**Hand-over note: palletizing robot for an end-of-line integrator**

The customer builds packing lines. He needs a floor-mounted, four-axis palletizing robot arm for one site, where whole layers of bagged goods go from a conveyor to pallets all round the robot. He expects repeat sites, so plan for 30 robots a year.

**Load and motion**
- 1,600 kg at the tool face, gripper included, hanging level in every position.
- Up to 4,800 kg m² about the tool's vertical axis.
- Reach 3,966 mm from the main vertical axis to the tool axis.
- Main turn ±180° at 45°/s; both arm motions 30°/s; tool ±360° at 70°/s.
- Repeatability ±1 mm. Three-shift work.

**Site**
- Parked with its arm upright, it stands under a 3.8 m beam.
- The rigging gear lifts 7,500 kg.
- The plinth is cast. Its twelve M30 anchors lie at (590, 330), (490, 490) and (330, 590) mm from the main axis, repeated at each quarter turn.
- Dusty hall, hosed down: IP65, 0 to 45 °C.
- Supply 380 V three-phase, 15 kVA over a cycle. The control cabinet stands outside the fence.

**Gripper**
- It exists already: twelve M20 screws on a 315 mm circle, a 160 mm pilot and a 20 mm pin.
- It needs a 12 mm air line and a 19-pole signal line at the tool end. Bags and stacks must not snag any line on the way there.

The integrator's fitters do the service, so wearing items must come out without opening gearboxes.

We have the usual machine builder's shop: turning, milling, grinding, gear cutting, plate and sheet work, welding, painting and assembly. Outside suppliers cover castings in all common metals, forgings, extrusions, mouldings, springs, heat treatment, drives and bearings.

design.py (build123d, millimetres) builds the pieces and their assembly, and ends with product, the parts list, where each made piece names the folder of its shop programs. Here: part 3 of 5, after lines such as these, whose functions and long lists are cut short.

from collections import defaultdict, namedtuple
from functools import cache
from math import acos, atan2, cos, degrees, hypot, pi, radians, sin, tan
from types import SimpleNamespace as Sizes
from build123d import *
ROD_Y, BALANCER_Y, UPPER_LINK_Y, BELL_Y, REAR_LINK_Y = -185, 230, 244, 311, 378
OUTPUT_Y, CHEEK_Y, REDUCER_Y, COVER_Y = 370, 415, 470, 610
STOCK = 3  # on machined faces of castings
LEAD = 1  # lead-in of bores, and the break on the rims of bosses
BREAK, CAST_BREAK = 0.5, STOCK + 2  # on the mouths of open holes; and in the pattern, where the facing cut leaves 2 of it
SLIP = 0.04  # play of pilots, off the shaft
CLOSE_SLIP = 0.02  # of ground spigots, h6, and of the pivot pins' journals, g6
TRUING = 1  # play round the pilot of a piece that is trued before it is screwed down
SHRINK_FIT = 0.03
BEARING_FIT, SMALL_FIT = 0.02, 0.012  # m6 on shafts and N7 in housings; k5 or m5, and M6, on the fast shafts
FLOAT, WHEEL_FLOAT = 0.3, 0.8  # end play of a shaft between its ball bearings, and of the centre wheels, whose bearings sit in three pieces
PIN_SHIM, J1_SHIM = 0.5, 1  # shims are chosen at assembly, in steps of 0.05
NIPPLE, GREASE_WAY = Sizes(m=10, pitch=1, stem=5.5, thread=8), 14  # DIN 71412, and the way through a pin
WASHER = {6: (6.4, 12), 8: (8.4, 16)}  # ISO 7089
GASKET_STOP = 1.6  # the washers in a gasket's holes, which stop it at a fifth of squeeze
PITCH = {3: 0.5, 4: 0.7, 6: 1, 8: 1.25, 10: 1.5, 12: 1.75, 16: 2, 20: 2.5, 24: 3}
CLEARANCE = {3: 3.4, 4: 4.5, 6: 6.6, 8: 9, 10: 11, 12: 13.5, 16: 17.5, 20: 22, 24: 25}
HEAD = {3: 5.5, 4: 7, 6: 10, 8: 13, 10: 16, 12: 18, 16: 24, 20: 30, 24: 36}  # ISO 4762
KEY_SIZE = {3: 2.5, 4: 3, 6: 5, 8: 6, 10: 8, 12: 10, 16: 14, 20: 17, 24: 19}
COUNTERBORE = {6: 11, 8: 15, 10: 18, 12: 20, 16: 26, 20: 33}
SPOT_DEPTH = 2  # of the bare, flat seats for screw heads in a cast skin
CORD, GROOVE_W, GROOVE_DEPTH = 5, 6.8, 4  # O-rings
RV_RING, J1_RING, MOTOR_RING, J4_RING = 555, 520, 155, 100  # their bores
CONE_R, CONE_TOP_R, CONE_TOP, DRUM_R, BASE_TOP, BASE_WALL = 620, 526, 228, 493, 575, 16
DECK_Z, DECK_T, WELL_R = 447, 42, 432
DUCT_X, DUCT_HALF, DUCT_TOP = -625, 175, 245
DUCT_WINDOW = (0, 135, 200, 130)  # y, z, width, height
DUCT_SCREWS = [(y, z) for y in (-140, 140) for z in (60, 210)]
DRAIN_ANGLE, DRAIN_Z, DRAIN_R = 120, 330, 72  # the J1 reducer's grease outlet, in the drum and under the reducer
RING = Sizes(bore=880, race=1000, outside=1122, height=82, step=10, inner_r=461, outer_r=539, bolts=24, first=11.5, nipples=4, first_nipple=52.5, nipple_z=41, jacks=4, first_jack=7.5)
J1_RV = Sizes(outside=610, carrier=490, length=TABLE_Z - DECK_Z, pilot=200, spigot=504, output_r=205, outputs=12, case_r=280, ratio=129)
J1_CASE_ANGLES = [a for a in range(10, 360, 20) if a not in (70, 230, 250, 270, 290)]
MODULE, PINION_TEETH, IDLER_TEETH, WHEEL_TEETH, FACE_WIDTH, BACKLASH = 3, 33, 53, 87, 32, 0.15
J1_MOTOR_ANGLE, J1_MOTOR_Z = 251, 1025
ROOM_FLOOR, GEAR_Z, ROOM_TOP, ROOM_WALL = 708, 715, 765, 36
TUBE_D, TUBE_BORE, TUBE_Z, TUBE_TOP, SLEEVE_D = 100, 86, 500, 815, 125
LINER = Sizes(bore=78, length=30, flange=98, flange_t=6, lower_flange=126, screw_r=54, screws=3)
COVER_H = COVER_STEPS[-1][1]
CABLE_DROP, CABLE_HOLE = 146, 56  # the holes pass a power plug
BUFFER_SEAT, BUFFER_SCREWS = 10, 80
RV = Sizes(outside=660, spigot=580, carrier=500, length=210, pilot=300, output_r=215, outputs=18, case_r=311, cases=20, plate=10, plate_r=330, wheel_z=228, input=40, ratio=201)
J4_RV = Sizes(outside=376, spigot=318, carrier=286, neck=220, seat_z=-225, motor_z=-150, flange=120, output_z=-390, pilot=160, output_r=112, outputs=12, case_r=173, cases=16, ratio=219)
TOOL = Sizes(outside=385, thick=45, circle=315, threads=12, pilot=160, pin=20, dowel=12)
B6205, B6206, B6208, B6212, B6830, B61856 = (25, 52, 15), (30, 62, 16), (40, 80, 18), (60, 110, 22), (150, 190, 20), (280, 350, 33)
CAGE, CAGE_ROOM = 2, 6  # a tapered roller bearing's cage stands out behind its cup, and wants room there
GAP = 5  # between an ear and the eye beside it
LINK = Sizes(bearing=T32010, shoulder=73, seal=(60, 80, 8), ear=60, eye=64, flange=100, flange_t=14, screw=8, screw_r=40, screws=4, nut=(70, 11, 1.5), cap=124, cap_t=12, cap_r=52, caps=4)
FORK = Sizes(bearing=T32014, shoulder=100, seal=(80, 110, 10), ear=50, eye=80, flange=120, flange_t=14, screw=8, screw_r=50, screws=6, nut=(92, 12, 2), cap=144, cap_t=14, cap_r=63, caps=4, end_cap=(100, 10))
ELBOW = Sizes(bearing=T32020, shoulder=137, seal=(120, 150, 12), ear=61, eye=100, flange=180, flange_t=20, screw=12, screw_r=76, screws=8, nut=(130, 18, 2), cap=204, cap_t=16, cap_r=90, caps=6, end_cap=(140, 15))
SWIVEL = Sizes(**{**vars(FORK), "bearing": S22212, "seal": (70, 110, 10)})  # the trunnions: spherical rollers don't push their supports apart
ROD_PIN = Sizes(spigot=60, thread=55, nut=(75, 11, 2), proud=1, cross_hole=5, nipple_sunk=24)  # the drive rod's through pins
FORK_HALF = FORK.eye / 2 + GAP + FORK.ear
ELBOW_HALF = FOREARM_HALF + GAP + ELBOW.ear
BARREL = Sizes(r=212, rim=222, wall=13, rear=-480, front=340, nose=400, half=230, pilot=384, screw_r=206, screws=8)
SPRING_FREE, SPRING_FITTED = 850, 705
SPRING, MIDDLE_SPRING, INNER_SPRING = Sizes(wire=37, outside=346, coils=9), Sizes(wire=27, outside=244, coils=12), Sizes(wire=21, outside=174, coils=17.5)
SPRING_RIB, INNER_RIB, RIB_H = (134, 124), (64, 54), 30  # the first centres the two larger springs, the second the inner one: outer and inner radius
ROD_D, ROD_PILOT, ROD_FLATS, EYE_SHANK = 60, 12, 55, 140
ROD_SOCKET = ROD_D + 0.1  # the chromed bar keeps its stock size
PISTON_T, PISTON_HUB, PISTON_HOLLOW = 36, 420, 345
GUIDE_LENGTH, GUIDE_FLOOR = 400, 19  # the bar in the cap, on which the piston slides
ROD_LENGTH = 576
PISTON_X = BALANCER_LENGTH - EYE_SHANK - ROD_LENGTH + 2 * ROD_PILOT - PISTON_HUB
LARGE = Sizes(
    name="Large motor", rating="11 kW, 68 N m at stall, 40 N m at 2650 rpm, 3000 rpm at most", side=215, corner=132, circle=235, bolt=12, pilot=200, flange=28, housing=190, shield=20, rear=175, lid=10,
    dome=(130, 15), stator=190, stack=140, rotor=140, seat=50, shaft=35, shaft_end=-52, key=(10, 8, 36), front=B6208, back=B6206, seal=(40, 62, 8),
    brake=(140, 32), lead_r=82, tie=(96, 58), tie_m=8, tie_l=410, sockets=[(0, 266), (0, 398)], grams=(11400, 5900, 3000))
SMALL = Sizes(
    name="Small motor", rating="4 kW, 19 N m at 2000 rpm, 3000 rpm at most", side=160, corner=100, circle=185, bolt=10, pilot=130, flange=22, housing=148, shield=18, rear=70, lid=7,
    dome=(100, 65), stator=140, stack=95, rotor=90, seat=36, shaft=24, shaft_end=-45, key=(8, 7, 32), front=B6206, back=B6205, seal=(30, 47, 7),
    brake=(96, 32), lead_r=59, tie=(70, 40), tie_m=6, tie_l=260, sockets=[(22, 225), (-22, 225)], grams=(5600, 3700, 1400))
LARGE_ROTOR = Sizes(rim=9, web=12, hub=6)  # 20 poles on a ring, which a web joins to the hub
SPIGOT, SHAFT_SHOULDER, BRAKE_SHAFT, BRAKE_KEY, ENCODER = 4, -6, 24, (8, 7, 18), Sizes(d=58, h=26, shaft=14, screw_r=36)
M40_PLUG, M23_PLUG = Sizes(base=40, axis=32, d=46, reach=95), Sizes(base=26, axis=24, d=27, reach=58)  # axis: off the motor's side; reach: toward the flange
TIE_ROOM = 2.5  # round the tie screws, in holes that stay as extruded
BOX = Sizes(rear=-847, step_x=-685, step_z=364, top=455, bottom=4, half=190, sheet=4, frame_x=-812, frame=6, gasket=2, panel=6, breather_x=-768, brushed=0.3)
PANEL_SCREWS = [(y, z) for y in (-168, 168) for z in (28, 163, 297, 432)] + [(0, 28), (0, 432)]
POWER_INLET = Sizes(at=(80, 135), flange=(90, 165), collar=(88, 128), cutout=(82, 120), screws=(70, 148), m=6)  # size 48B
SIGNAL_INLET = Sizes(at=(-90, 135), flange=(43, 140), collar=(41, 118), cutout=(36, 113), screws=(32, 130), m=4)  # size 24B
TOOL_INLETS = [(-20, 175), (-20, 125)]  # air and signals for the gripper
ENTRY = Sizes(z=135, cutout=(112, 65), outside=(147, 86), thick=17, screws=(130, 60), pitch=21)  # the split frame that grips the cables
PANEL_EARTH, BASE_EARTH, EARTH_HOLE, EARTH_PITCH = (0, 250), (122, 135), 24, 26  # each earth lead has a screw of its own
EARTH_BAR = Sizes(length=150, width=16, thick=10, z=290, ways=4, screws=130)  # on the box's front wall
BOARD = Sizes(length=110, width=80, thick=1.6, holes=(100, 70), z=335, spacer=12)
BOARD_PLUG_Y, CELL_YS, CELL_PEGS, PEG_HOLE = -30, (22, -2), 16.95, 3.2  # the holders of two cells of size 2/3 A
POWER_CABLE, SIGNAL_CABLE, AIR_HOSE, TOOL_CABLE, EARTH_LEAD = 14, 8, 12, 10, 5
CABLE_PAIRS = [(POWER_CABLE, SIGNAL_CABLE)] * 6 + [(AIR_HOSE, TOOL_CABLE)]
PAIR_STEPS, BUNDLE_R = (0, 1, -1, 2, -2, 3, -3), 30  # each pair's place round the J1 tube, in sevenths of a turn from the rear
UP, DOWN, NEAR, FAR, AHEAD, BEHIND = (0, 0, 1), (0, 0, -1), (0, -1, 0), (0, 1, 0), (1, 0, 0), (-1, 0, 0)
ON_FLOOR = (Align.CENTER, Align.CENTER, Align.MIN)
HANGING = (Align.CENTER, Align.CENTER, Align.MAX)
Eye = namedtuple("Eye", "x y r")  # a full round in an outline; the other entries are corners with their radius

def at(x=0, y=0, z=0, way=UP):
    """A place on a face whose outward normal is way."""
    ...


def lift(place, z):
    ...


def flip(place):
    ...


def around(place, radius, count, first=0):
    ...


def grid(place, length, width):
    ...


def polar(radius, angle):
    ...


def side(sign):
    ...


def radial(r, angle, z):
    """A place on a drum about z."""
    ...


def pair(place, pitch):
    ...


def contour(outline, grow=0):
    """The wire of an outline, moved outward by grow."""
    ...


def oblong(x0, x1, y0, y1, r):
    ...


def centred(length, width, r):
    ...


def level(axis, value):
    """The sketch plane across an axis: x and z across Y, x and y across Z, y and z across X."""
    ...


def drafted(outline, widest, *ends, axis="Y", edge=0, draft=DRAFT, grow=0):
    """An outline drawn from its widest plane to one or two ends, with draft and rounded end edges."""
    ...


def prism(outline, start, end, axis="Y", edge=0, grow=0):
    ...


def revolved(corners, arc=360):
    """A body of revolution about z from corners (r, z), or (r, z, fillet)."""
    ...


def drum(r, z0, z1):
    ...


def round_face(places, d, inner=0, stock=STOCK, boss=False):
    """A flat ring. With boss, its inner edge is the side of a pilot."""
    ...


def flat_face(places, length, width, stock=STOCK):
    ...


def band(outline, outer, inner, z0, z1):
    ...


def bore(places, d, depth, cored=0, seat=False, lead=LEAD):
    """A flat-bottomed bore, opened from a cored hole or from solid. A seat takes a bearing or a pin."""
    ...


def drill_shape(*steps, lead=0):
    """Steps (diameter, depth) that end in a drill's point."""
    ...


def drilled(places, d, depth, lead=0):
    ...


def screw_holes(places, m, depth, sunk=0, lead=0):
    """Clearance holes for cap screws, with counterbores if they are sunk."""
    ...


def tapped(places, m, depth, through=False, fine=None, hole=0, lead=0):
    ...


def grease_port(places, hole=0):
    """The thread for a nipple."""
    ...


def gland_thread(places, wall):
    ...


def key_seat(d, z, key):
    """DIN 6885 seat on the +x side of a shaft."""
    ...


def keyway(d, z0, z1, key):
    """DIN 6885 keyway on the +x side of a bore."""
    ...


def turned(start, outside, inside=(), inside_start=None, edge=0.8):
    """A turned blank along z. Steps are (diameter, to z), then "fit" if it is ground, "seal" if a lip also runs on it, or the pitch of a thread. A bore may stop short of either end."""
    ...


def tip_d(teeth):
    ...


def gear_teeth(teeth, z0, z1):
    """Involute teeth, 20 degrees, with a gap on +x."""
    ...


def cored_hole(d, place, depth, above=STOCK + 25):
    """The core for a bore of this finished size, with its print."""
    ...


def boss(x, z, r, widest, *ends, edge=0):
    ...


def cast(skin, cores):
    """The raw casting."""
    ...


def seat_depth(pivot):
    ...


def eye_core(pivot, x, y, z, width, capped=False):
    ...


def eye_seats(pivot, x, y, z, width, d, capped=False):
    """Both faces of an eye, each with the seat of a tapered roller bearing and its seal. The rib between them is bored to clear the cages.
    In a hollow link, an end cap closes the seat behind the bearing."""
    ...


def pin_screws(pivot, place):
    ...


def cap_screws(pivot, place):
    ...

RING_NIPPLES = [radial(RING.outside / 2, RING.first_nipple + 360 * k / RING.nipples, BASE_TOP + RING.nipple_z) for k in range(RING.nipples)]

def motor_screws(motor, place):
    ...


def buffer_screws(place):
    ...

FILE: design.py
# ================================================================ balancer: origin on the trunnion, x toward the pin
SPRING_END = PISTON_X + SPRING_FITTED
BALANCER_SPRINGS = ("Balancer spring", "Balancer middle spring", "Balancer inner spring")
BUSH_D, BUSH_L, WIPER_L = 70, 80, 7
CAP_JACK_R = 110  # plugged threads for the screws that press the piston in, to free the rod


def along_x(body):
    return Rot(0, 90, 0) * body


def spring_rib(outer, inner, z, way):
    """Its corners, going inward."""
    return [(outer, z, 2), (outer - 2, z + way * RIB_H, 2), (inner + 2, z + way * RIB_H, 2), (inner, z, 2)]


def balancer_barrel_skin():
    b, rear = BARREL, BARREL.rear - STOCK
    with BuildPart() as skin:
        add(along_x(revolved([(0, rear), (b.rim, rear), (b.rim, b.rear + 40, 8), (b.r, b.rear + 60, 20), (b.r, b.front, 45), (72, b.front + 6, 14), (66, b.nose + STOCK), (0, b.nose + STOCK)])))
        add(boss(0, 0, 84, 0, -b.half - STOCK, b.half + STOCK))
        add(Pos(-300, 0) * Rot(30, 0, 0) * drafted([Eye(0, 0, 30)], b.r - 14, b.r + 8, axis="Z", edge=4, draft=32))
    return skin.solid()


def balancer_barrel_cores():
    b, r = BARREL, BARREL.r - BARREL.wall
    room = along_x(revolved([(0, b.rear - 60), (b.pilot / 2 - STOCK, b.rear - 60), (b.pilot / 2 - STOCK, b.rear + 40), (r, b.rear + 60), (r, SPRING_END, 12),
                             *spring_rib(*SPRING_RIB, SPRING_END, -1), *spring_rib(*INNER_RIB, SPRING_END, -1),
                             (BUSH_D / 2 - STOCK, SPRING_END), (BUSH_D / 2 - STOCK, b.nose + 60), (0, b.nose + 60)]))
    return [room.cut(*[prism([Eye(0, 0, 80)], s * 182, s * 220) for s in (-1, 1)]).solid()]


BARREL_REAR, BARREL_NOSE = at(BARREL.rear, 0, 0, BEHIND), at(BARREL.nose, 0, 0, AHEAD)


@cache
def make_balancer_barrel():
    b = BARREL
    with BuildPart() as barrel:
        cast(balancer_barrel_skin(), balancer_barrel_cores())
        faces = [at(0, s * b.half, 0, side(s)) for s in (-1, 1)]
        round_face(faces, 170)
        bore(faces, SWIVEL.bearing[1] - BEARING_FIT, seat_depth(SWIVEL), seat=True)
        bore([lift(p, -seat_depth(SWIVEL)) for p in faces], SWIVEL.shoulder, 2, lead=0)
        round_face(BARREL_REAR, 2 * b.rim + 10, b.pilot - 14)
        bore(BARREL_REAR, b.pilot, 8, cored=b.pilot - 2 * STOCK)
        tapped(around(BARREL_REAR, b.screw_r, b.screws, 22.5), 12, 27)
        round_face(BARREL_NOSE, 146, BUSH_D - 14)
        bore(BARREL_NOSE, BUSH_D, BUSH_L + WIPER_L + 1, cored=BUSH_D - 2 * STOCK, seat=True)
    return barrel.part


def balancer_cap_skin():
    """z points away from the barrel."""
    r = BARREL.pilot / 2
    return revolved([(0, -6 - STOCK), (r + STOCK, -6 - STOCK), (r + STOCK + 1, -STOCK), (BARREL.rim, -STOCK), (BARREL.rim - 1, 16, 3), (188, 16, 10), (168, 36, 25), (0, 36)])


def balancer_cap_cores():
    return [revolved([(0, -40), (180, -40), (178, 2, 8), (162, 21, 15), (58, 23, 10), (50, -6 - STOCK), (0, -6 - STOCK)])]


@cache
def make_balancer_cap():
    with BuildPart() as cap:
        cast(balancer_cap_skin(), balancer_cap_cores())
        round_face(at(z=-6, way=DOWN), BARREL.pilot + 20, 345)
        round_face(at(way=DOWN), 2 * BARREL.rim + 10, BARREL.pilot - 0.1, 6 + STOCK, boss=True)
        screw_holes(around(at(z=16), BARREL.screw_r, BARREL.screws, 22.5), 12, 16)
        round_face(at(z=-6, way=DOWN), 112)
        bore(at(z=-6, way=DOWN), ROD_SOCKET, GUIDE_FLOOR + 6)
        screw_holes(at(z=36), 20, 36 - GUIDE_FLOOR)
        tapped(around(at(z=36), CAP_JACK_R, 3), 12, 15, through=True)
    return cap.part


def balancer_piston_skin():
    """z = 0 is the springs' seat, and z points along the rod."""
    back, tip = -PISTON_T - STOCK, PISTON_HUB + STOCK
    return revolved([(0, back), (50, back), (62, -PISTON_T + 2), (178, -22, 6), (180, 0), *spring_rib(*SPRING_RIB, 0, 1), (INNER_RIB[0] - 2, 0, 3), (51, tip), (0, tip)])


def balancer_piston_cores():
    """The room for the guide bar."""
    neck, end = BUSH_D / 2 - STOCK, BUSH_L - PISTON_T + 6
    return [revolved([(0, -PISTON_T - 60), (neck, -PISTON_T - 60), (neck, end), (38, end + 15), (38, PISTON_HOLLOW, 8), (0, PISTON_HOLLOW)])]


def rod_socket(place):
    """A pilot for the rod's end, and the thread for its stud."""
    bore(place, ROD_SOCKET, ROD_PILOT)
    tapped(lift(place, -ROD_PILOT), 24, 44)


@cache
def make_balancer_piston():
    back, tip = at(z=-PISTON_T, way=DOWN), at(z=PISTON_HUB)
    with BuildPart() as piston:
        cast(balancer_piston_skin(), balancer_piston_cores())
        round_face(tip, 112)
        rod_socket(tip)
        round_face(back, 124, BUSH_D - 14)
        bore(back, BUSH_D, BUSH_L, cored=BUSH_D - 2 * STOCK, seat=True)
        drilled(radial(53, 0, PISTON_HOLLOW - 16), 10, 20)  # vents the room
    return piston.part


def chromed_bar(length):
    """Faced square at both ends."""
    with BuildPart() as bar:
        Cylinder(ROD_D / 2, length, align=ON_FLOOR)
        chamfer(bar.edges().filter_by(GeomType.CIRCLE), LEAD)
    return bar.part


@cache
def make_balancer_rod():
    """Held by its flats, it is tightened into piston and eye, which preloads both studs to 150 kN."""
    with BuildPart() as rod:
        add(chromed_bar(ROD_LENGTH))
        flat_face([at(s * ROD_FLATS / 2, 0, ROD_LENGTH - 45, way) for s, way in ((1, AHEAD), (-1, BEHIND))], 60, 32)
        tapped([at(way=DOWN), at(z=ROD_LENGTH)], 24, 44)
    return rod.part


@cache
def make_balancer_guide():
    with BuildPart() as guide:
        add(chromed_bar(GUIDE_LENGTH))
        tapped(at(way=DOWN), 20, 47)
    return guide.part


def balancer_eye_skin():
    """Origin on the pin."""
    with BuildPart() as skin:
        add(drafted([(-EYE_SHANK - STOCK, -42, 8), (-100, -42, 40), Eye(0, 0, 70), (-100, 42, 40), (-EYE_SHANK - STOCK, 42, 8)], 0, -39, 39, edge=4))
        add(boss(0, 0, 73, 0, -FORK.eye / 2 - STOCK, FORK.eye / 2 + STOCK))
    return skin.solid()


def balancer_eye_cores():
    return [eye_core(FORK, 0, 0, 0, FORK.eye)]


@cache
def make_balancer_eye():
    end = at(-EYE_SHANK, 0, 0, BEHIND)
    with BuildPart() as eye:
        cast(balancer_eye_skin(), balancer_eye_cores())
        eye_seats(FORK, 0, 0, 0, FORK.eye, 156)
        tapped(cap_screws(FORK, at(0, -FORK.eye / 2, 0, NEAR)), 6, 13)
        flat_face(end, 100, 100)
        rod_socket(end)
    return eye.part


def coil(size):
    with BuildPart() as spring:
        Cylinder(size.outside / 2, SPRING_FITTED, align=ON_FLOOR)
        Cylinder(size.outside / 2 - size.wire, SPRING_FITTED, align=ON_FLOOR, mode=Mode.SUBTRACT)
    return spring.part


@cache
def make_balancer_spring():
    return coil(SPRING)


@cache
def make_balancer_middle_spring():
    return coil(MIDDLE_SPRING)


@cache
def make_balancer_inner_spring():
    return coil(INNER_SPRING)


# ================================================================ pins and caps: z = 0 bears on the ear or eye, z points outward
def journal_z(pivot):
    return -(pivot.ear + GAP + pivot.seal[2] + 1)


def pin_holes(pivot, lead=BREAK):
    screw_holes(pin_screws(pivot, at(z=pivot.flange_t)), pivot.screw, pivot.flange_t, sunk=pin_sink(pivot), lead=lead)


def pin_sink(pivot):
    return pivot.screw + 0.5


def stub_pin(pivot, *beyond):
    """A flanged pin that slides through an ear into one bearing, and leads grease behind it. A plain one sits on the shims that set the preload."""
    with BuildPart() as pin:
        shoulder = journal_z(pivot) - (0 if beyond else PIN_SHIM)
        tip = shoulder - pivot.bearing[2] + 2
        turned(tip, [(pivot.bearing[0] - CLOSE_SLIP, shoulder, "fit"), (pivot.seal[0] - SLIP, 0, "seal"), (pivot.flange, pivot.flange_t), *beyond])
        pin_holes(pivot, 0 if beyond else BREAK)
        drilled(at(z=tip, way=DOWN), GREASE_WAY, (pivot.flange_t / 2 + 5 if beyond else -5) - tip)
        if beyond:
            grease_port(flange_rim(pivot), pivot.flange / 2 - 5)
        else:
            grease_port(at(z=pivot.flange_t), pivot.flange_t + 5)
    return pin.part


def flange_rim(pivot):
    return radial(pivot.flange / 2, 0, pivot.flange_t / 2)


@cache
def make_fork_pin():
    return stub_pin(FORK)


@cache
def make_trunnion_pin():
    return stub_pin(SWIVEL)


@cache
def make_elbow_pin():
    return stub_pin(ELBOW)


BELL_SHOULDER = BELL_Y - ELBOW.eye / 2 + ELBOW.seal[2] + 1 - ELBOW_HALF
BELL_NUT = BELL_SHOULDER + ELBOW.eye - 2 * (ELBOW.seal[2] + 1)

@cache
def make_bell_crank_pin():
    """The elbow's far pin, drawn on outward as the bell crank's axle."""
    d = ELBOW.bearing[0]
    return stub_pin(ELBOW, (ELBOW.seal[0], BELL_SHOULDER, "seal"), (d - CLOSE_SLIP, BELL_NUT - 3, "fit"), (d, BELL_NUT + ELBOW.nut[1] + 2, ELBOW.nut[2]))


def nut_z(pivot):
    return journal_z(pivot) - pivot.eye + 2 * (pivot.seal[2] + 1)


def overhung_pin(pivot):
    """A flanged pin that reaches through an ear and both bearings of an eye, to a lock nut. It slides into the cones, so no force passes the rollers, and the nut can set them."""
    d, (_, width, pitch), nut = pivot.bearing[0], pivot.nut, nut_z(pivot)
    with BuildPart() as pin:
        turned(nut - width - 2, [(d, nut + 3, pitch), (d - CLOSE_SLIP, journal_z(pivot), "fit"), (pivot.seal[0] - SLIP, 0, "seal"), (pivot.flange, pivot.flange_t)])
        pin_holes(pivot)
    return pin.part


@cache
def make_link_pin():
    return overhung_pin(LINK)


@cache
def make_balancer_pin():
    return overhung_pin(FORK)


ROD_NUT_Z = -2 * FORK_HALF - ROD_PIN.proud


@cache
def make_rod_pin():
    """Slides through both bearings of a drive rod's eye, from ear to ear. Its nut sets their preload by a sleeve that floats in the far ear, so the fork's spring doesn't change it."""
    d, (_, width, pitch) = ROD_PIN.thread, ROD_PIN.nut
    with BuildPart() as pin:
        turned(ROD_NUT_Z - width - 2, [(d, ROD_NUT_Z + 3, pitch), (d, ROD_NUT_Z + 7), (ROD_PIN.spigot - CLOSE_SLIP, nut_z(FORK) + 2, "fit"),
                                       (FORK.bearing[0] - CLOSE_SLIP, journal_z(FORK), "fit"), (FORK.seal[0] - SLIP, 0, "seal"), (FORK.flange, FORK.flange_t)])
        pin_holes(FORK)
        bore(at(z=FORK.flange_t), 26, ROD_PIN.nipple_sunk, lead=0)
        grease_port(at(z=FORK.flange_t - ROD_PIN.nipple_sunk), FORK.flange_t - ROD_PIN.nipple_sunk + FORK_HALF + 4)
        drilled(radial(FORK.bearing[0] / 2, 0, -FORK_HALF), ROD_PIN.cross_hole, FORK.bearing[0] / 2)
    return pin.part


@cache
def make_rod_pin_sleeve():
    """It goes in either way round."""
    length = nut_z(FORK) - ROD_NUT_Z
    with BuildPart() as sleeve:
        turned(0, [(FORK.seal[0] - SLIP, length, "seal")], [(ROD_PIN.spigot, length, "fit")])
    return sleeve.part


def flat_ring(outside, inside, thickness, circle_r=0, count=0, start=0, hole=0):
    with BuildPart() as ring:
        with BuildSketch():
            Circle(outside / 2)
            if inside:
                Circle(inside / 2, mode=Mode.SUBTRACT)
            if count:
                with PolarLocations(circle_r, count, start):
                    Circle(hole / 2, mode=Mode.SUBTRACT)
        extrude(amount=thickness)
    return ring.part


def pin_shim(pivot):
    """Half a ring: it slides out sideways when the pin is eased, and bearing and seal stay in place."""
    with BuildPart() as shim:
        add(flat_ring(pivot.flange - 1, pivot.seal[0] + 1, PIN_SHIM, pivot.screw_r, pivot.screws, 180 / pivot.screws, CLEARANCE[pivot.screw]))
        split(bisect_by=level("Y", 1), keep=Keep.BOTTOM)
    return shim.part


@cache
def make_fork_shim():
    return pin_shim(FORK)


@cache
def make_elbow_shim():
    return pin_shim(ELBOW)


@cache
def make_j1_shim():
    """Under the J1 reducer."""
    with BuildPart() as shim:
        add(flat_ring(J1_RV.carrier - 4, J1_RV.pilot + TRUING, J1_SHIM, J1_RV.output_r, J1_RV.outputs, 15, CLEARANCE[20]))
    return shim.part


CAP_SEAT = 5  # under the heads of a cap's screws


def bearing_cap(pivot):
    d = pivot.bearing[1]
    with BuildPart() as cap:
        turned(-3, [(d - 0.1, 0), (pivot.cap, pivot.cap_t)], [(d - 6, pivot.cap_t - 6)])
        screw_holes(cap_screws(pivot, at(z=pivot.cap_t)), 6, pivot.cap_t, sunk=pivot.cap_t - CAP_SEAT, lead=BREAK)
        tapped(at(z=pivot.cap_t), NIPPLE.m, 6, through=True, fine=NIPPLE.pitch)
    return cap.part


@cache
def make_link_cap():
    return bearing_cap(LINK)


@cache
def make_rod_end_cap():
    return bearing_cap(FORK)


@cache
def make_bell_crank_cap():
    return bearing_cap(ELBOW)


# ================================================================ gears: z = 0 is the teeth's inner face
# The blanks are quenched and tempered to 300 HB, and the teeth are finish-hobbed last, to grade 7, so no quench distorts them. At 40 N m and 13.7 m/s
# the flanks carry 520 MPa of the 750 that they endure. A gear shop would harden and grind them
WHEEL_KEY = (12, 8, 50)
J1_WHEEL_START, IDLER_START = ROOM_FLOOR - 11 - B6830[2] - GEAR_Z, ROOM_FLOOR - 4 - B6206[2] - GEAR_Z
J1_UPPER = ROOM_TOP - GEAR_Z
WHEEL_START = RV.length - 5 - B6212[2] - RV.wheel_z
PINION_END = COVER_Y + COVER_H + SHAFT_SHOULDER - OUTPUT_Y - RV.wheel_z
PINION_FLOOR = PINION_END + LARGE.shaft_end - SHAFT_SHOULDER - 3
WASHER_T = 6


@cache
def make_j1_centre_wheel():
    d, _, width = B6830
    with BuildPart() as wheel:
        turned(J1_WHEEL_START, [(d + BEARING_FIT, J1_WHEEL_START + width, "fit"), (d + 10, 0), (tip_d(WHEEL_TEETH), FACE_WIDTH), (d + 10, J1_UPPER), (d + BEARING_FIT, J1_UPPER + width, "fit")],
               [(SLEEVE_D, J1_UPPER + width, "fit")])
        keyway(SLEEVE_D, J1_WHEEL_START, J1_UPPER + width, WHEEL_KEY)
        gear_teeth(WHEEL_TEETH, 0, FACE_WIDTH)
    return wheel.part


@cache
def make_j1_idler():
    d, _, width = B6206
    with BuildPart() as idler:
        turned(IDLER_START, [(d + SMALL_FIT, IDLER_START + width, "fit"), (d + 8, 0), (tip_d(IDLER_TEETH), FACE_WIDTH), (d + 8, J1_UPPER), (d + SMALL_FIT, J1_UPPER + width, "fit")])
        gear_teeth(IDLER_TEETH, 0, FACE_WIDTH)
    return idler.part


@cache
def make_j1_pinion_shaft():
    """Stands in its own bearing; the motor's shaft is keyed into its top."""
    d, _, width = B6206
    top = J1_MOTOR_Z + SHAFT_SHOULDER - FLOAT - GEAR_Z
    with BuildPart() as shaft:
        turned(IDLER_START, [(d + SMALL_FIT, IDLER_START + width, "fit"), (d + 8, 0), (tip_d(PINION_TEETH), FACE_WIDTH), (58, top)], [(LARGE.shaft, top, "fit")], top - 56)
        keyway(LARGE.shaft, top - 46, top, LARGE.key)
        gear_teeth(PINION_TEETH, 0, FACE_WIDTH)
    return shaft.part


@cache
def make_shoulder_centre_wheel():
    d, _, width = B6212
    outer = FACE_WIDTH + 6
    with BuildPart() as wheel:
        turned(WHEEL_START, [(d + SMALL_FIT, WHEEL_START + width, "fit"), (d + 10, 0), (tip_d(WHEEL_TEETH), FACE_WIDTH), (d + 10, outer), (d + SMALL_FIT, outer + width, "fit")], [(RV.input, outer + width, "fit")])
        keyway(RV.input, WHEEL_START, outer + width, WHEEL_KEY)
        gear_teeth(WHEEL_TEETH, 0, FACE_WIDTH)
    return wheel.part


@cache
def make_shoulder_pinion():
    with BuildPart() as pinion:
        turned(-1, [(tip_d(PINION_TEETH), FACE_WIDTH + 1), (64, PINION_END)], [(52, PINION_FLOOR), (LARGE.shaft, PINION_END, "fit")], edge=0.5)
        keyway(LARGE.shaft, PINION_FLOOR, PINION_END, LARGE.key)
        gear_teeth(PINION_TEETH, -1, FACE_WIDTH + 1)
    return pinion.part


@cache
def make_pinion_washer():
    with BuildPart() as washer:
        with BuildSketch():
            Circle(25)
            Circle(CLEARANCE[12] / 2, mode=Mode.SUBTRACT)
        extrude(amount=WASHER_T)
    return washer.part


@cache
def make_cable_tube():
    with BuildPart() as tube:
        turned(0, [(TUBE_D + SHRINK_FIT, TUBE_TOP - TUBE_Z, "seal")], [(TUBE_BORE, TUBE_TOP - TUBE_Z)], edge=1.5)
    return tube.part


@cache
def make_tube_liner():
    """Lies in the tube's top, and keeps the twisting cables off the steel."""
    with BuildPart() as liner:
        turned(-LINER.length, [(TUBE_BORE + 0.1, 0), (LINER.flange, LINER.flange_t)], [(LINER.bore, LINER.flange_t)], edge=1.5)
    return liner.part


def liner_screws(place):
    return around(place, LINER.screw_r, LINER.screws, 60)


@cache
def make_lower_tube_liner():
    """The same under the J1 reducer, where it hangs on screws."""
    with BuildPart() as liner:
        turned(-LINER.length, [(TUBE_BORE - 0.3, 0), (LINER.lower_flange, LINER.flange_t)], [(LINER.bore, LINER.flange_t)], edge=1.5)
        screw_holes(liner_screws(at(z=LINER.flange_t)), 6, LINER.flange_t)
    return liner.part


# ================================================================ motors
def stations(m):
    """Where the parts of a motor begin, from its mounting face."""
    shield = m.flange + m.housing
    brake = shield + m.shield + SPIGOT
    return Sizes(stack=m.flange + (m.housing - m.stack) / 2, shield=shield, rear=shield + m.shield, lid=shield + m.shield + m.rear, brake=brake,
                 encoder=brake + m.brake[1], key=(m.shaft_end + SHAFT_SHOULDER) / 2, brake_key=brake + 13)


def motor_outline(m):
    """A square whose corners are cut off and grooved for the mounting screws."""
    half, groove, outline = m.side / 2, HEAD[m.bolt] / 2 + 2, []
    flat = m.corner * 2**0.5 - half
    for angle in range(45, 360, 90):
        c, s = cos(radians(angle)), sin(radians(angle))
        reach = (half - flat) / 2**0.5
        for u, v, r in ((m.corner, -reach, 3), (m.corner, -groove, 2), (m.circle / 2, 0, -groove), (m.corner, groove, 2), (m.corner, reach, 3)):
            outline.append((Eye if r < 0 else lambda *corner: corner)(u * c - v * s, u * s + v * c, r))
    return outline


def tie_holes(m, place):
    return [place * Rot(0, 0, a) * Pos(*m.tie) for a in range(0, 360, 90)]


def brake_screws(m, place):
    return around(place, m.brake[0] / 2 - 8, 3, 30)


def spigot_face(place, m, d):
    """The face of an end plate, with a pilot of diameter d."""
    round_face(lift(place, SPIGOT), d + 14, 20)
    round_face(place, 1.42 * m.side, d - SLIP, SPIGOT + STOCK, boss=True)


def spigot_stock(d, face, sign):
    return drafted([Eye(0, 0, d / 2 + STOCK + 1)], face, face + sign * (SPIGOT + STOCK), axis="Z", draft=5)


def motor_flange_skin(m):
    with BuildPart() as skin:
        add(drafted(centred(m.side, m.side, 14), m.flange / 2, -STOCK, m.flange + STOCK, axis="Z"))
        add(spigot_stock(m.pilot, 0, -1))
        add(spigot_stock(m.stator, m.flange, 1))
    return skin.solid()


def motor_flange_cores(m):
    return [cored_hole(m.seal[1] - 8 + 2 * STOCK, at(z=m.flange), m.flange + 25, 25)]


def motor_flange(m):
    front, back = at(way=DOWN), at(z=m.flange)
    with BuildPart() as flange:
        cast(motor_flange_skin(m), motor_flange_cores(m))
        spigot_face(front, m, m.pilot)
        bore(lift(front, SPIGOT), m.seal[1], m.seal[2], cored=m.seal[1] - 8, lead=0.5)
        spigot_face(back, m, m.stator)
        bore(lift(back, SPIGOT), m.front[1] - SMALL_FIT, SPIGOT + m.front[2], cored=m.seal[1] - 8, seat=True)
        screw_holes(motor_screws(m, back), m.bolt, m.flange)
        tapped(tie_holes(m, back), m.tie_m, m.flange, through=True)
    return flange.part


def motor_profile(m, length):
    """A length of the housing's extruded section."""
    with BuildPart() as profile:
        with BuildSketch():
            add(Face(contour(motor_outline(m))))
            Circle(m.stator / 2 - 1, mode=Mode.SUBTRACT)
            with Locations(*tie_holes(m, at())):
                Circle((m.tie_m + TIE_ROOM) / 2, mode=Mode.SUBTRACT)
        extrude(amount=length)
    return profile.part


def motor_housing(m):
    with BuildPart() as housing:
        add(motor_profile(m, m.housing))
        bore([at(way=DOWN), at(z=m.housing)], m.stator, m.housing / 2 + 1, cored=m.stator - 2, lead=0.5)
    return housing.part


def socket_places(m, place):
    return [place * at(x, -m.side / 2, z, NEAR) for x, z in m.sockets]


def brake_housing(m):
    with BuildPart() as housing:
        add(motor_profile(m, m.rear))
        bore([at(way=DOWN), at(z=m.rear)], m.stator, SPIGOT + 1, cored=m.stator - 2, lead=0.5)
        gland_thread(socket_places(m, at(z=-stations(m).rear)), 18)
    return housing.part


def motor_shield_skin(m):
    with BuildPart() as skin:
        add(drafted(motor_outline(m), m.shield / 2, -STOCK, m.shield + STOCK, axis="Z"))
        add(spigot_stock(m.stator, 0, -1))
        add(spigot_stock(m.stator, m.shield, 1))
    return skin.solid()


def motor_shield_cores(m):
    return [cored_hole(m.back[1] - 10 + 2 * STOCK, at(z=m.shield), m.shield + 25, 25)]


def motor_shield(m):
    front, back = at(way=DOWN), at(z=m.shield)
    with BuildPart() as shield:
        cast(motor_shield_skin(m), motor_shield_cores(m))
        spigot_face(front, m, m.stator)
        bore(lift(front, SPIGOT), m.back[1], m.back[2] + FLOAT, cored=m.back[1] - 10, seat=True)
        spigot_face(back, m, m.stator)
        screw_holes(tie_holes(m, back), m.tie_m, m.shield)
        tapped(brake_screws(m, lift(back, SPIGOT)), 6, 11)
        drilled(lift(back, SPIGOT) * Pos(0, -m.lead_r), 13.5, m.shield + 2 * SPIGOT + 1)
    return shield.part


def motor_lid_skin(m):
    d, height = m.dome
    with BuildPart() as skin:
        add(drafted(motor_outline(m), -STOCK, m.lid, axis="Z"))
        add(spigot_stock(m.stator, 0, -1))
        add(drafted([Eye(0, 0, d / 2)], m.lid - 1, m.lid + height, axis="Z", edge=8, draft=3))
    return skin.solid()


def motor_lid_cores(m):
    d, height = m.dome
    return [drafted([Eye(0, 0, d / 2 - 4)], -30, m.lid + height - 6, axis="Z", edge=5, draft=3)]


def motor_lid(m):
    with BuildPart() as lid:
        cast(motor_lid_skin(m), motor_lid_cores(m))
        spigot_face(at(way=DOWN), m, m.stator)
        screw_holes([flip(p) for p in tie_holes(m, at())], m.tie_m, m.lid)
        bore(tie_holes(m, at(z=m.lid)), COUNTERBORE[m.tie_m], SPOT_DEPTH, cored=CLEARANCE[m.tie_m], lead=0)
    return lid.part


def motor_shaft(m):
    z = stations(m)
    with BuildPart() as shaft:
        turned(m.shaft_end, [
            (m.shaft - 0.01, SHAFT_SHOULDER, "fit"), (m.front[0] + SMALL_FIT, m.flange, "fit"), (m.seat + 6, z.stack), (m.seat + SHRINK_FIT, z.stack + m.stack, "fit"),
            (m.back[0] + 5, z.shield - SPIGOT), (m.back[0] + SMALL_FIT, z.shield - SPIGOT + m.back[2], "fit"), (BRAKE_SHAFT, z.encoder - 4), (ENCODER.shaft - 0.01, z.encoder + 18, "fit")], edge=0.5)
        key_seat(m.shaft, z.key, m.key)
        key_seat(BRAKE_SHAFT, z.brake_key, BRAKE_KEY)
        if m is LARGE:
            tapped(at(z=m.shaft_end, way=DOWN), 12, 25)
    return shaft.part


@cache
def make_large_motor_flange():
    return motor_flange(LARGE)


@cache
def make_large_motor_housing():
    return motor_housing(LARGE)


@cache
def make_large_motor_shield():
    return motor_shield(LARGE)


@cache
def make_large_motor_brake_housing():
    return brake_housing(LARGE)


@cache
def make_large_motor_lid():
    return motor_lid(LARGE)


@cache
def make_large_motor_shaft():
    return motor_shaft(LARGE)


@cache
def make_small_motor_flange():
    return motor_flange(SMALL)


@cache
def make_small_motor_housing():
    return motor_housing(SMALL)


@cache
def make_small_motor_shield():
    return motor_shield(SMALL)


@cache
def make_small_motor_brake_housing():
    return brake_housing(SMALL)


@cache
def make_small_motor_lid():
    return motor_lid(SMALL)


@cache
def make_small_motor_shaft():
    return motor_shaft(SMALL)


# ================================================================ connector box, in the base's frame; the flat pieces lie on z = 0
BOX_FRONT = DUCT_X - GASKET_STOP
BOX_INNER_HALF = BOX.half - BOX.sheet
PANEL_X = BOX.frame_x - GASKET_STOP
BOX_WALL = at(BOX_FRONT - BOX.sheet, 0, 0, BEHIND)
ENTRY_SEAT, EARTH_BAR_SEAT = BOX_WALL * Pos(0, ENTRY.z), BOX_WALL * Pos(0, EARTH_BAR.z)


def earth_bar_screws(place):
    return pair(place * Rot(0, 0, 90), EARTH_BAR.screws)


def box_corners(inset, r_out, r_in):
    """The stepped side of the box, from its bottom rear edge round to its top rear edge."""
    return [(BOX.rear, BOX.bottom + inset, 0), (BOX_FRONT - inset, BOX.bottom + inset, r_out), (BOX_FRONT - inset, BOX.step_z - inset, r_out),
            (BOX.step_x - inset, BOX.step_z - inset, r_in), (BOX.step_x - inset, BOX.top - inset, r_out), (BOX.rear, BOX.top - inset, 0)]


@cache
def make_box_shell():
    t = BOX.sheet
    with BuildPart() as shell:
        add(prism(box_corners(0, 2 * t, t) + box_corners(t, t, 2 * t)[::-1], -BOX.half, BOX.half))
        chamfer([edge for edge in shell.edges() if abs(edge.center().Y) > BOX_INNER_HALF or edge.center().X < BOX.rear + t], BOX.brushed)
        with BuildSketch(Plane.YZ.offset(BOX_FRONT)):
            with Locations((0, ENTRY.z)):
                RectangleRounded(*ENTRY.cutout, 3)
            with Locations(BASE_EARTH):
                Circle(EARTH_HOLE / 2)
            with Locations(*DUCT_SCREWS):
                Circle(CLEARANCE[8] / 2)
        extrude(amount=-t, mode=Mode.SUBTRACT)
        gland_thread(at(BOX.breather_x, 0, BOX.top), t)
        tapped([*grid(ENTRY_SEAT, *ENTRY.screws), *earth_bar_screws(EARTH_BAR_SEAT)], 6, t, through=True)
    return shell.part


def box_side_outline():
    return Face(contour(box_corners(BOX.sheet, BOX.sheet + 0.5, 2 * BOX.sheet + 0.5)))


@cache
def make_box_side():
    with BuildPart() as plate:
        with BuildSketch():
            add(box_side_outline())
        extrude(amount=BOX.sheet)
        chamfer(plate.edges().filter_by(Plane.XY), BOX.brushed)
    return plate.part


def panel_outline(inset, r):
    return oblong(-BOX_INNER_HALF + inset, BOX_INNER_HALF - inset, BOX.bottom + BOX.sheet + inset, BOX.top - BOX.sheet - inset, r)


@cache
def make_box_frame():
    with BuildPart() as frame:
        with BuildSketch():
            add(Face(contour(panel_outline(0, 0))))
            add(Face(contour(panel_outline(38, 10))), mode=Mode.SUBTRACT)
        extrude(amount=BOX.frame)
        tapped([at(y, z, BOX.frame) for y, z in PANEL_SCREWS], 6, BOX.frame, through=True)
    return frame.part


@cache
def make_panel_gasket():
    with BuildPart() as gasket:
        with BuildSketch():
            add(Face(contour(panel_outline(6, 6))))
            add(Face(contour(panel_outline(38, 10))), mode=Mode.SUBTRACT)
            with Locations(*PANEL_SCREWS):
                Circle(WASHER[6][1] / 2 + 1, mode=Mode.SUBTRACT)
        extrude(amount=BOX.gasket)
    return gasket.part


@cache
def make_duct_gasket():
    """Between box and base."""
    with BuildPart() as gasket:
        with BuildSketch():
            add(Face(contour(oblong(-DUCT_HALF + 18, DUCT_HALF - 18, 40, DUCT_TOP - 15, 10))))
            with Locations(*DUCT_SCREWS):
                Circle(WASHER[8][1] / 2 + 1, mode=Mode.SUBTRACT)
            with Locations(DUCT_WINDOW[:2]):
                RectangleRounded(*DUCT_WINDOW[2:], 25, mode=Mode.SUBTRACT)
            with Locations((-BASE_EARTH[0], BASE_EARTH[1])):
                Circle(EARTH_HOLE / 2, mode=Mode.SUBTRACT)
        extrude(amount=BOX.gasket)
    return gasket.part


@cache
def make_connector_panel():
    """z = 0 is its inner face."""
    outer = at(z=BOX.panel)
    with BuildPart() as panel:
        with BuildSketch():
            add(Face(contour(panel_outline(6, 6))))
            with Locations(*PANEL_SCREWS):
                Circle(CLEARANCE[6] / 2, mode=Mode.SUBTRACT)
            for inlet in (POWER_INLET, SIGNAL_INLET):
                with Locations(inlet.at):
                    RectangleRounded(*inlet.cutout, 2, mode=Mode.SUBTRACT)
        extrude(amount=BOX.panel)
        for inlet in (POWER_INLET, SIGNAL_INLET):
            tapped(grid(outer * Pos(*inlet.at), *inlet.screws), inlet.m, BOX.panel, through=True)
        gland_thread([outer * Pos(*place) for place in TOOL_INLETS], BOX.panel)
        tapped(outer * Pos(*PANEL_EARTH), 6, BOX.panel, through=True)
        drilled(grid(outer * Pos(0, BOARD.z), *BOARD.holes), 4.2, BOX.panel + 1)
    return panel.part


@cache
def make_battery_board():
    with BuildPart() as board:
        with BuildSketch():
            RectangleRounded(BOARD.length, BOARD.width, 3)
            with GridLocations(*BOARD.holes, 2, 2):
                Circle(1.6, mode=Mode.SUBTRACT)
            with Locations(*[(s * CELL_PEGS / 2, y) for s in (-1, 1) for y in CELL_YS]):
                Circle(PEG_HOLE / 2, mode=Mode.SUBTRACT)
        extrude(amount=BOARD.thick)
    return board.part


# ================================================================ bought parts, to their catalogue sizes
RUN = 0.05  # drawn between the parts of a bought unit


def bought_round(corners, holes=(), lugs=()):
    with BuildPart() as part:
        add(revolved(corners))
        if lugs:
            add(list(lugs))
        if holes:
            add(list(holes), mode=Mode.SUBTRACT)
    return part.part


def plugs(places, *steps):
    """Plain holes in a bought part: steps (diameter, depth) from each place."""
    corners, top = [(0, 60)], 60
    for d, depth in steps:
        corners, top = corners + [(d / 2, top), (d / 2, -depth)], -depth
    return [revolved(corners + [(0, top)]).moved(place) for place in places]


def threads(places, m, depth, male=False, pitch=None):
    return [{"male": male, "d": m, "pitch": pitch or PITCH[m], "from": tuple(p.position), "to": tuple(lift(p, -depth).position)} for p in places]


def ridged(r, ridges, height):
    """The running face between two parts of a unit, upward, with its rows of balls or rollers."""
    return [c for z0, z1 in ridges for c in ((r, z0), (r + height, z0 + height / 2), (r + height, z1 - height / 2), (r, z1))]


@cache
def cap_screw(m, length):
    """ISO 4762."""
    with BuildPart() as screw:
        add(revolved([(0, -length), (m / 2 - 0.1 * m, -length), (m / 2, 0.1 * m - length), (m / 2, 0), (HEAD[m] / 2, 0), (HEAD[m] / 2, 0.9 * m), (HEAD[m] / 2 - 0.1 * m, m), (0, m)]))
        with BuildSketch(Plane.XY.offset(m)):
            RegularPolygon(KEY_SIZE[m] / 2, 6, major_radius=False)
        extrude(amount=-0.55 * m, mode=Mode.SUBTRACT)
    return screw.part


@cache
def screw_plug():
    """ISO 4026 M12x12."""
    with BuildPart() as plug:
        Cylinder(6, 12, align=HANGING)
        with BuildSketch():
            RegularPolygon(3, 6, major_radius=False)
        extrude(amount=-4.7, mode=Mode.SUBTRACT)
    return plug.part


@cache
def dowel(d, length):
    """ISO 2338."""
    return bought_round([(0, 0), (0.4 * d, 0), (d / 2, 0.1 * d), (d / 2, length - 0.1 * d), (0.4 * d, length), (0, length)])


@cache
def rod(d, length):
    return bought_round([(0, 0), (d / 2, 0), (d / 2, length), (0, length)])


@cache
def standoff():
    return bought_round([(1.5, 0), (2.1, 0), (2.1, BOARD.spacer), (1.5, BOARD.spacer)])


@cache
def key(size):
    """DIN 6885 A; z = 0 is the floor of its seat."""
    with BuildPart() as part:
        with BuildSketch():
            SlotOverall(size[2] - 0.1, size[0], rotation=90)
        extrude(amount=size[1])
    return part.part


@cache
def ball_bearing(size, inner):
    d, outside, width = size
    h = (outside - d) / 2
    race = d / 2 + 0.3 * h
    if inner:
        return bought_round([(d / 2, 0.6), (d / 2 + 0.6, 0), (race, 0), *ridged(race, [(0.25 * width, 0.75 * width)], 0.3 * h), (race, width), (d / 2 + 0.6, width), (d / 2, width - 0.6)])
    lip, r = outside / 2 - 0.3 * h, outside / 2
    return bought_round([(race + RUN, 0.6), *ridged(race + RUN, [(0.25 * width - RUN, 0.75 * width + RUN)], 0.3 * h), (race + RUN, width - 0.6), (lip, width - 0.6),
                         (lip, width), (r - 0.6, width), (r, width - 0.6), (r, 0.6), (r - 0.6, 0), (lip, 0), (lip, 0.6)])


@cache
def taper_bearing(size, inner):
    """The cup's back is on z = 0; the cone is drawn with its rollers and cage."""
    d, outside, width = size
    h, cup, r = (outside - d) / 2, 0.76 * width, outside / 2
    small, large = r - 0.36 * h, r - 0.12 * h
    if inner:
        return bought_round([(d / 2, 1), (d / 2 + 1, 0), (d / 2 + 0.35 * h, 0), (d / 2 + 0.35 * h, -CAGE), (small - 1, -CAGE), (small - 1, 1),
                             (small + (large - small) * 2 / cup - RUN, 2), (large - RUN, cup), (large - 1, width - 2), (d / 2 + 0.5 * h, width - 2),
                             (d / 2 + 0.5 * h, width), (d / 2 + 1, width), (d / 2, width - 1)])
    return bought_round([(small, 0), (r - 1, 0), (r, 1), (r, cup), (large, cup)])


@cache
def lip_seal(size):
    """DIN 3760; its back is on z = 0, and the lip is drawn 0.2 into the shaft."""
    d, outside, width = size
    lip = d / 2 - 0.2
    return bought_round([(d / 2 + 1.5, 0), (outside / 2, 0), (outside / 2, -width), (outside / 2 - 2, -width), (outside / 2 - 2, -2), (d / 2 + 3.5, -2),
                         (d / 2 + 3, 1.5 - width), (d / 2 + 1, 1.5 - width), (lip, 2.5 - width), (lip, 3.2 - width)])


def end_cap(pivot):
    """A rubber-coated steel cup with its hollow toward the bearing."""
    r, width = pivot.end_cap[0] / 2, pivot.end_cap[1]
    return bought_round([(0, 0), (r - 1, 0), (r, 1), (r, width), (r - 2.5, width), (r - 2.5, 2.5), (0, 2.5)])


def sliding_bush():
    r = (BUSH_D + SHRINK_FIT + 0.02) / 2
    return bought_round([(ROD_D / 2 + 0.05, 0), (r, 0), (r, 1 - BUSH_L), (r - 1, -BUSH_L), (ROD_D / 2 + 0.05, -BUSH_L)])


def wiper():
    """Its lip is drawn 0.2 into the rod."""
    r = ROD_D / 2
    return bought_round([(r + 1, -WIPER_L), (BUSH_D / 2, -WIPER_L), (BUSH_D / 2, 0), (r + 2.5, 0), (r + 0.6, 3), (r - 0.2, 3), (r + 1, -2)])


def fitting(m, stem, flats, height, outside, inside=()):
    """A hexagon on a threaded stem; outside and inside are the corners (r, z) of what stands on the hexagon and hangs under the stem."""
    with BuildPart() as part:
        with BuildSketch():
            RegularPolygon(flats / 2, 6, major_radius=False)
        extrude(amount=height)
        add(revolved([(0, inside[0][1] if inside else -stem), *inside, (m / 2, -stem), (m / 2, height / 2), (outside[0][0], height / 2), *outside, (0, outside[-1][1])]))
    return part.part


HOSE_TAIL, DRAIN_STEM, DRAIN_TAIL = 22, 16, 36


def grease_nipple():
    """DIN 71412 A."""
    return fitting(NIPPLE.m, NIPPLE.stem, 11, 3, [(2.4, 5.5), (3.25, 7), (3.25, 8), (2, 9.5)])


def hose_tail():
    return fitting(NIPPLE.m, NIPPLE.stem, 13, 5, [(3.5, HOSE_TAIL)])


def drain_fitting():
    return fitting(20, DRAIN_STEM, 24, 6, [(11, 18), (10, 19)], [(3.5, -DRAIN_TAIL), (3.5, -DRAIN_STEM)])


def lock_nut(d, nut):
    """KM type."""
    outside, width, _ = nut
    slots = [Solid.make_box(8, 8, width + 2, Plane(p * Pos(-3, -4, -1))) for p in around(at(), outside / 2, 4)]
    return bought_round([(d / 2, 0), (outside / 2 - 4, 0), (outside / 2, 3), (outside / 2, width), (d / 2, width)], slots)


@cache
def o_ring(bore_d):
    with BuildPart() as ring:
        Torus((bore_d + CORD) / 2, CORD / 2)
    return ring.part


def cord(outline, offset):
    """O-ring cord as it lies in its groove, on z = 0."""
    with BuildPart() as ring:
        add(band(outline, offset - GROOVE_W / 2 + 0.9 * CORD, offset - GROOVE_W / 2, 0, CORD))
    return ring.part


def ports(places, m, depth):
    """Grease ports in a bought unit: a thread, and the way on from it."""
    return [drill_shape((m, m + 2), (5, depth)).moved(place) for place in places]


RING_PORTS = [Pos(0, 0, -BASE_TOP) * p for p in RING_NIPPLES]


def slewing_ring(inner):
    r, high, row = RING.race / 2 - 6, RING.height, [(25, 57)]
    if inner:
        top = high - RING.step
        return bought_round([(RING.bore / 2, 1), (RING.bore / 2 + 1, 0), (r, 0), *ridged(r, row, 14), (r, top), (RING.bore / 2, top)],
                            plugs(around(at(z=top), RING.inner_r, RING.bolts), (33, 21), (22, top)))
    outside = RING.outside / 2 - 0.05
    return bought_round([(r + RUN, RING.step), *ridged(r + RUN, [(25 - RUN, 57 + RUN)], 14), (r + RUN, high), (outside - 1, high), (outside, high - 1), (outside, RING.step)],
                        plugs(around(at(z=RING.step, way=DOWN), RING.outer_r, RING.bolts, RING.first), (22, high)) + ports(RING_PORTS, NIPPLE.m, 50))


def o_groove(bore_d, top, depth=GROOVE_DEPTH):
    """Corners of an O-ring's groove in a top face, going inward."""
    r = (bore_d + GROOVE_W) / 2
    return [(r + GROOVE_W / 2, top), (r + GROOVE_W / 2, top - depth), (r - GROOVE_W / 2, top - depth), (r - GROOVE_W / 2, top)]


def key_lug(d, z0, z1):
    return prism(oblong(d / 2 - 4, d / 2 + 3, -WHEEL_KEY[0] / 2 + SLIP, WHEEL_KEY[0] / 2 - SLIP, 0), z0, z1, "Z")


RV_ROWS, RV_SUNK = [(45, 75), (160, 190)], 22  # the rows of its main bearings; the counterbores of its output
RV_FRONT = 30  # where a shoulder reducer's case begins
RV_DRAIN = at(0, -272, RV_FRONT, DOWN)


def widened(rows):
    return [(a - RUN, b + RUN) for a, b in rows]


def shoulder_reducer(part):
    """z = 0 is the output face; z points at the motors."""
    r, top, seat, shaft = RV.carrier / 2, RV.length - 5, REDUCER_Y - OUTPUT_Y, RV.input / 2 - 0.01
    if part == "output":
        pilot, floor, nest = RV.pilot / 2 - SLIP, top - B6212[2], B6212[1] / 2
        corners = [(0, -8), (pilot - 1, -8), (pilot, -7), (pilot, 0), (r, 0), *ridged(r, RV_ROWS, 12), (r, top), (nest, top), (nest, floor), (47, floor),
                   (47, floor - 3), (shaft + RUN, floor - 3), *ridged(shaft + RUN, widened([(120, 150)]), 8)[::-1], (shaft + RUN, 100), (0, 100)]
        return bought_round(corners, plugs(around(at(z=top), RV.output_r, RV.outputs, 10), (33, RV_SUNK), (22, top + 1)))
    if part == "case":
        spigot = (RV.spigot - CLOSE_SLIP) / 2
        corners = [(r + RUN, RV_FRONT), (spigot - 2, RV_FRONT), (spigot, RV_FRONT + 2), (spigot, seat), (RV.outside / 2, seat), (RV.outside / 2, RV.length), *o_groove(RV_RING, RV.length),
                   (r + RUN, RV.length), *ridged(r + RUN, widened(RV_ROWS), 12)[::-1]]
        return bought_round(corners, plugs(around(at(z=RV.length), RV.case_r, RV.cases, 9), (17.5, RV.length)) + ports([RV_DRAIN], 12, 60))
    end = RV.wheel_z + FACE_WIDTH + 24
    return bought_round([(0, 101), (shaft, 101), *ridged(shaft, [(120, 150)], 8), (shaft, end - 1), (shaft - 1, end), (0, end)], lugs=[key_lug(RV.input, end - 60, end - 5)])


J1_CASE_THREADS = [at(*polar(J1_RV.case_r, a), J1_RV.length) for a in J1_CASE_ANGLES]
J1_DRAIN, LINER_THREADS = at(*polar(DRAIN_R, DRAIN_ANGLE), -8, DOWN), liner_screws(at(z=-8, way=DOWN))


def j1_reducer(part):
    """z = 0 is the base's deck, under the shim. It has no main bearings: the slewing ring alone guides the turret."""
    r, length, sleeve = J1_RV.carrier / 2, J1_RV.length, SLEEVE_D / 2 - 0.01
    if part == "output":
        pilot, seat = J1_RV.pilot / 2 - SLIP, TUBE_Z - DECK_Z
        corners = [(TUBE_BORE / 2, -8), (pilot - 1, -8), (pilot, -7), (pilot, J1_SHIM), (r, J1_SHIM), (r, length - 5), (sleeve + RUN, length - 5),
                   *ridged(sleeve + RUN, widened([(130, 160)]), 8)[::-1], (sleeve + RUN, 108), (TUBE_D / 2, 108), (TUBE_D / 2, seat), (TUBE_BORE / 2, seat)]
        holes = plugs(around(at(z=length - 5), J1_RV.output_r, J1_RV.outputs, 15), (33, RV_SUNK), (22, length))
        return bought_round(corners, holes + plugs(LINER_THREADS, (6, 14)) + ports([J1_DRAIN], NIPPLE.m, 116))
    if part == "case":
        spigot = (J1_RV.spigot - CLOSE_SLIP) / 2
        corners = [(r + RUN, 25), (280, 25), (280, 100), (J1_RV.outside / 2, 100), (J1_RV.outside / 2, length), *o_groove(J1_RING, length), (spigot, length),
                   (spigot, length + 4), (spigot - 1, length + 5), (r + RUN, length + 5)]
        return bought_round(corners, plugs(J1_CASE_THREADS, (16, 36)))
    end = ROOM_TOP + 15 - DECK_Z
    corners = [(TUBE_D / 2 + 2, 110), (sleeve, 110), *ridged(sleeve, [(130, 160)], 8), (sleeve, end - 1), (sleeve - 1, end), (TUBE_D / 2 + 2, end)]
    return bought_round(corners, lugs=[key_lug(SLEEVE_D, end - 85, end - 5)])


J4_NECK, J4_FACE, J4_SCREW_SEAT = J4_RV.motor_z - J4_RV.seat_z, J4_RV.output_z - J4_RV.seat_z, -100
J4_OUTPUT_THREADS = around(at(z=J4_FACE, way=DOWN), J4_RV.output_r, J4_RV.outputs, 15)
J4_MOTOR_THREADS = motor_screws(SMALL, at(z=J4_NECK))
J4_INLET, J4_OUTLET = radial(J4_RV.outside / 2, 67.5, -85), radial(J4_RV.outside / 2, 112.5, -18)


def j4_reducer(part):
    """z = 0 is the case's seat under the wrist; its neck is the motor's flange. The case is seen, and painted."""
    r, sleeve, rows = J4_RV.carrier / 2, 23, [(-140, -118), (-52, -30)]
    if part == "output":
        pilot = J4_RV.pilot / 2 - SLIP
        corners = [(0, J4_FACE - 7), (pilot - 1, J4_FACE - 7), (pilot, J4_FACE - 6), (pilot, J4_FACE), (r, J4_FACE), *ridged(r, rows, 8), (r, -11), (sleeve + RUN, -11),
                   *ridged(sleeve + RUN, widened([(-60, -35)]), 6)[::-1], (sleeve + RUN, -81), (0, -81)]
        return bought_round(corners, plugs(J4_OUTPUT_THREADS, (16, 28)) + plugs([at(J4_RV.output_r, 0, J4_FACE, DOWN)], (TOOL.dowel + 0.5, 16)))
    if part == "case":
        neck, outside = J4_RV.neck / 2 - SLIP, J4_RV.outside / 2
        corners = [(r + RUN, J4_FACE + 4), (J4_RV.spigot / 2, J4_FACE + 4), (J4_RV.spigot / 2 + 2, -148, 6), (outside, 8 - J4_RV.flange, 12), (outside, -2), (outside - 2, 0), (neck, 0),
                   (neck, J4_NECK - 1), (neck - 1, J4_NECK), (SMALL.pilot / 2, J4_NECK), (SMALL.pilot / 2, J4_NECK - 5),
                   *o_groove(J4_RING, J4_NECK - 5, GROOVE_DEPTH - 1), (sleeve + 1, J4_NECK - 5), (sleeve + 1, -10), (r + RUN, -10),
                   *ridged(r + RUN, widened(rows), 8)[::-1]]
        holes = plugs(around(at(z=J4_SCREW_SEAT, way=DOWN), J4_RV.case_r, J4_RV.cases, 11.25), (20, 0), (13.5, 101))
        return bought_round(corners, holes + plugs(J4_MOTOR_THREADS, (SMALL.bolt, 24)) + ports([J4_INLET], NIPPLE.m, 46) + ports([J4_OUTLET], 12, 46))
    top, shaft = J4_NECK + SHAFT_SHOULDER - 1, SMALL.shaft / 2
    corners = [(0, -80), (sleeve, -80), *ridged(sleeve, [(-60, -35)], 6), (sleeve, top), (shaft + 0.5, top), (shaft, top - 0.5), (shaft, top - 42), (0, top - 42)]
    return bought_round(corners, [prism(oblong(0, shaft + 3.3, -SMALL.key[0] / 2, SMALL.key[0] / 2, 0), top - 40, top + 1, "Z")])


WINDING, GLUE_GAP = 18, 0.1

def stator(m):
    r0, r1 = m.rotor / 2 + 1, (m.stator - GLUE_GAP) / 2
    return bought_round([(r0, 0), (r0 + 3, 0), (r0 + 3, -WINDING, 6), (r1 - 5, -WINDING, 6), (r1 - 5, 0), (r1, 0), (r1, m.stack), (r1 - 5, m.stack),
                         (r1 - 5, m.stack + WINDING, 6), (r0 + 3, m.stack + WINDING, 6), (r0 + 3, m.stack), (r0, m.stack)])


def rotor(m):
    """The large one is hollowed from both ends, which keeps its inertia at 0.02 kg m2."""
    hollows = []
    if m is LARGE:
        hub, rim, depth = m.seat / 2 + LARGE_ROTOR.hub, m.rotor / 2 - LARGE_ROTOR.rim, (m.stack - LARGE_ROTOR.web) / 2
        hollow = revolved([(hub, -1), (rim, -1), (rim, depth, 4), (hub, depth, 4)])
        hollows = [hollow, at(z=m.stack, way=DOWN) * hollow]
    return bought_round([(m.seat / 2, 0.6), (m.seat / 2 + 0.6, 0), (m.rotor / 2, 0), (m.rotor / 2, m.stack), (m.seat / 2, m.stack)], hollows)


def encoder_screws(place):
    return around(place, ENCODER.screw_r, 2)


def brake(m, hub):
    (d, length), disc = m.brake, m.brake[0] / 2 - 16
    if hub:
        corners = [(BRAKE_SHAFT / 2, 1), (20, 1), (20, 6), (disc, 6), (disc, 12), (20, 12), (20, 26), (BRAKE_SHAFT / 2, 26)]
        return bought_round(corners, [prism(oblong(0, BRAKE_SHAFT / 2 + 3.3, -BRAKE_KEY[0] / 2, BRAKE_KEY[0] / 2, 0), 0, 27, "Z")])
    corners = [(21, 0), (d / 2, 0), (d / 2, length), (21, length), (21, 12 + RUN), (disc + 1, 12 + RUN), (disc + 1, 6 - RUN), (21, 6 - RUN)]
    return bought_round(corners, plugs(brake_screws(m, at(z=length)), (6.6, length + 1)) + plugs(encoder_screws(at(z=length)), (3, 9)))


@cache
def encoder(hub):
    if hub:
        closed = (ENCODER.shaft - 0.01 - SMALL_FIT) / 2
        return bought_round([(closed, 0.5), (12, 0.5), *ridged(12, [(5, 13)], 3), (12, 19), (closed, 19)])
    ears = prism(centred(2 * ENCODER.screw_r + 10, 10, 4), 0, 2, "Z").cut(drum(20, -1, 3))
    corners = [(12 + RUN, 0), (ENCODER.d / 2, 0), (ENCODER.d / 2, ENCODER.h, 2), (0, ENCODER.h), (0, 20), (12 + RUN, 20), *ridged(12 + RUN, widened([(5, 13)]), 3)[::-1]]
    return bought_round(corners, plugs(encoder_screws(at(z=2)), (3.4, 3)), ears.solids())


SOCKET_STEM = 10


def motor_socket(plug):
    """An angled socket with its keyed plug, which points to -y."""
    with BuildPart() as socket:
        add(prism(centred(plug.base, plug.base, 5), 0, plug.axis + plug.base / 2, "Z", edge=4))
        add(prism([Eye(0, plug.axis, plug.base / 2 - 1.5)], 0, -plug.base))
        add(prism([Eye(0, plug.axis, plug.d / 2)], -plug.base / 2 - 4, -plug.reach, edge=3))
        Cylinder(10, SOCKET_STEM, align=HANGING)
    return socket.part


def tool_socket():
    """An M23 socket."""
    return fitting(20, SOCKET_STEM, 25, 5, [(11.5, 22)])


def air_union():
    return fitting(20, SOCKET_STEM, 24, 7, [(10.5, 20), (8, 20), (8, 23)])


SIGNAL_LANE = M40_PLUG.axis + 19  # where the signal cable runs beside the power cable, off the motor's side


@cache
def grommet():
    holes = [at(0, CABLE_DROP - LARGE.side / 2 - axis, 3) for axis in (M40_PLUG.axis, SIGNAL_LANE)]
    r = CABLE_HOLE / 2 + 0.3
    lip = [(r - 5, -14), (r - 5, -19), (r - 1, -19), (r + 1.5, -15.5), (r, -15.5)]
    return bought_round([(0, -14), *lip, (r, 0), (r + 3, 0), (r + 3, 3, 1), (0, 3)], plugs(holes[:1], (POWER_CABLE + 0.4, 20)) + plugs(holes[1:], (SIGNAL_CABLE + 0.4, 20)))


def stop_buffer(size):
    with BuildPart() as buffer:
        add(prism(centred(size.length, size.width, 6), 0, size.thick, "Z", edge=4))
        add(plugs(buffer_screws(at(z=size.thick)), (COUNTERBORE[8], size.thick - BUFFER_SEAT), (CLEARANCE[8], size.thick + 1)), mode=Mode.SUBTRACT)
    return buffer.part


def bundle_places():
    """Each cable's diameter and place in the J1 tube; the earth lead runs in the middle."""
    return [(d, *polar(BUNDLE_R, 180 + 360 / len(PAIR_STEPS) * (turns + k / 2))) for cables, turns in zip(CABLE_PAIRS, PAIR_STEPS) for k, d in enumerate(cables)] + [(EARTH_LEAD, 0, 0)]


def entry_places():
    """The same cables in the entry frame, by y and z: power on the near side, signals on the far side, the rest in the middle."""
    motors = [(s * ENTRY.pitch * (1 + n % 2), ENTRY.z + ENTRY.pitch * (1 - n // 2)) for n in range(6) for s in (-1, 1)]
    return motors + [(0, ENTRY.z + ENTRY.pitch * row) for row in (1, 0, -1)]
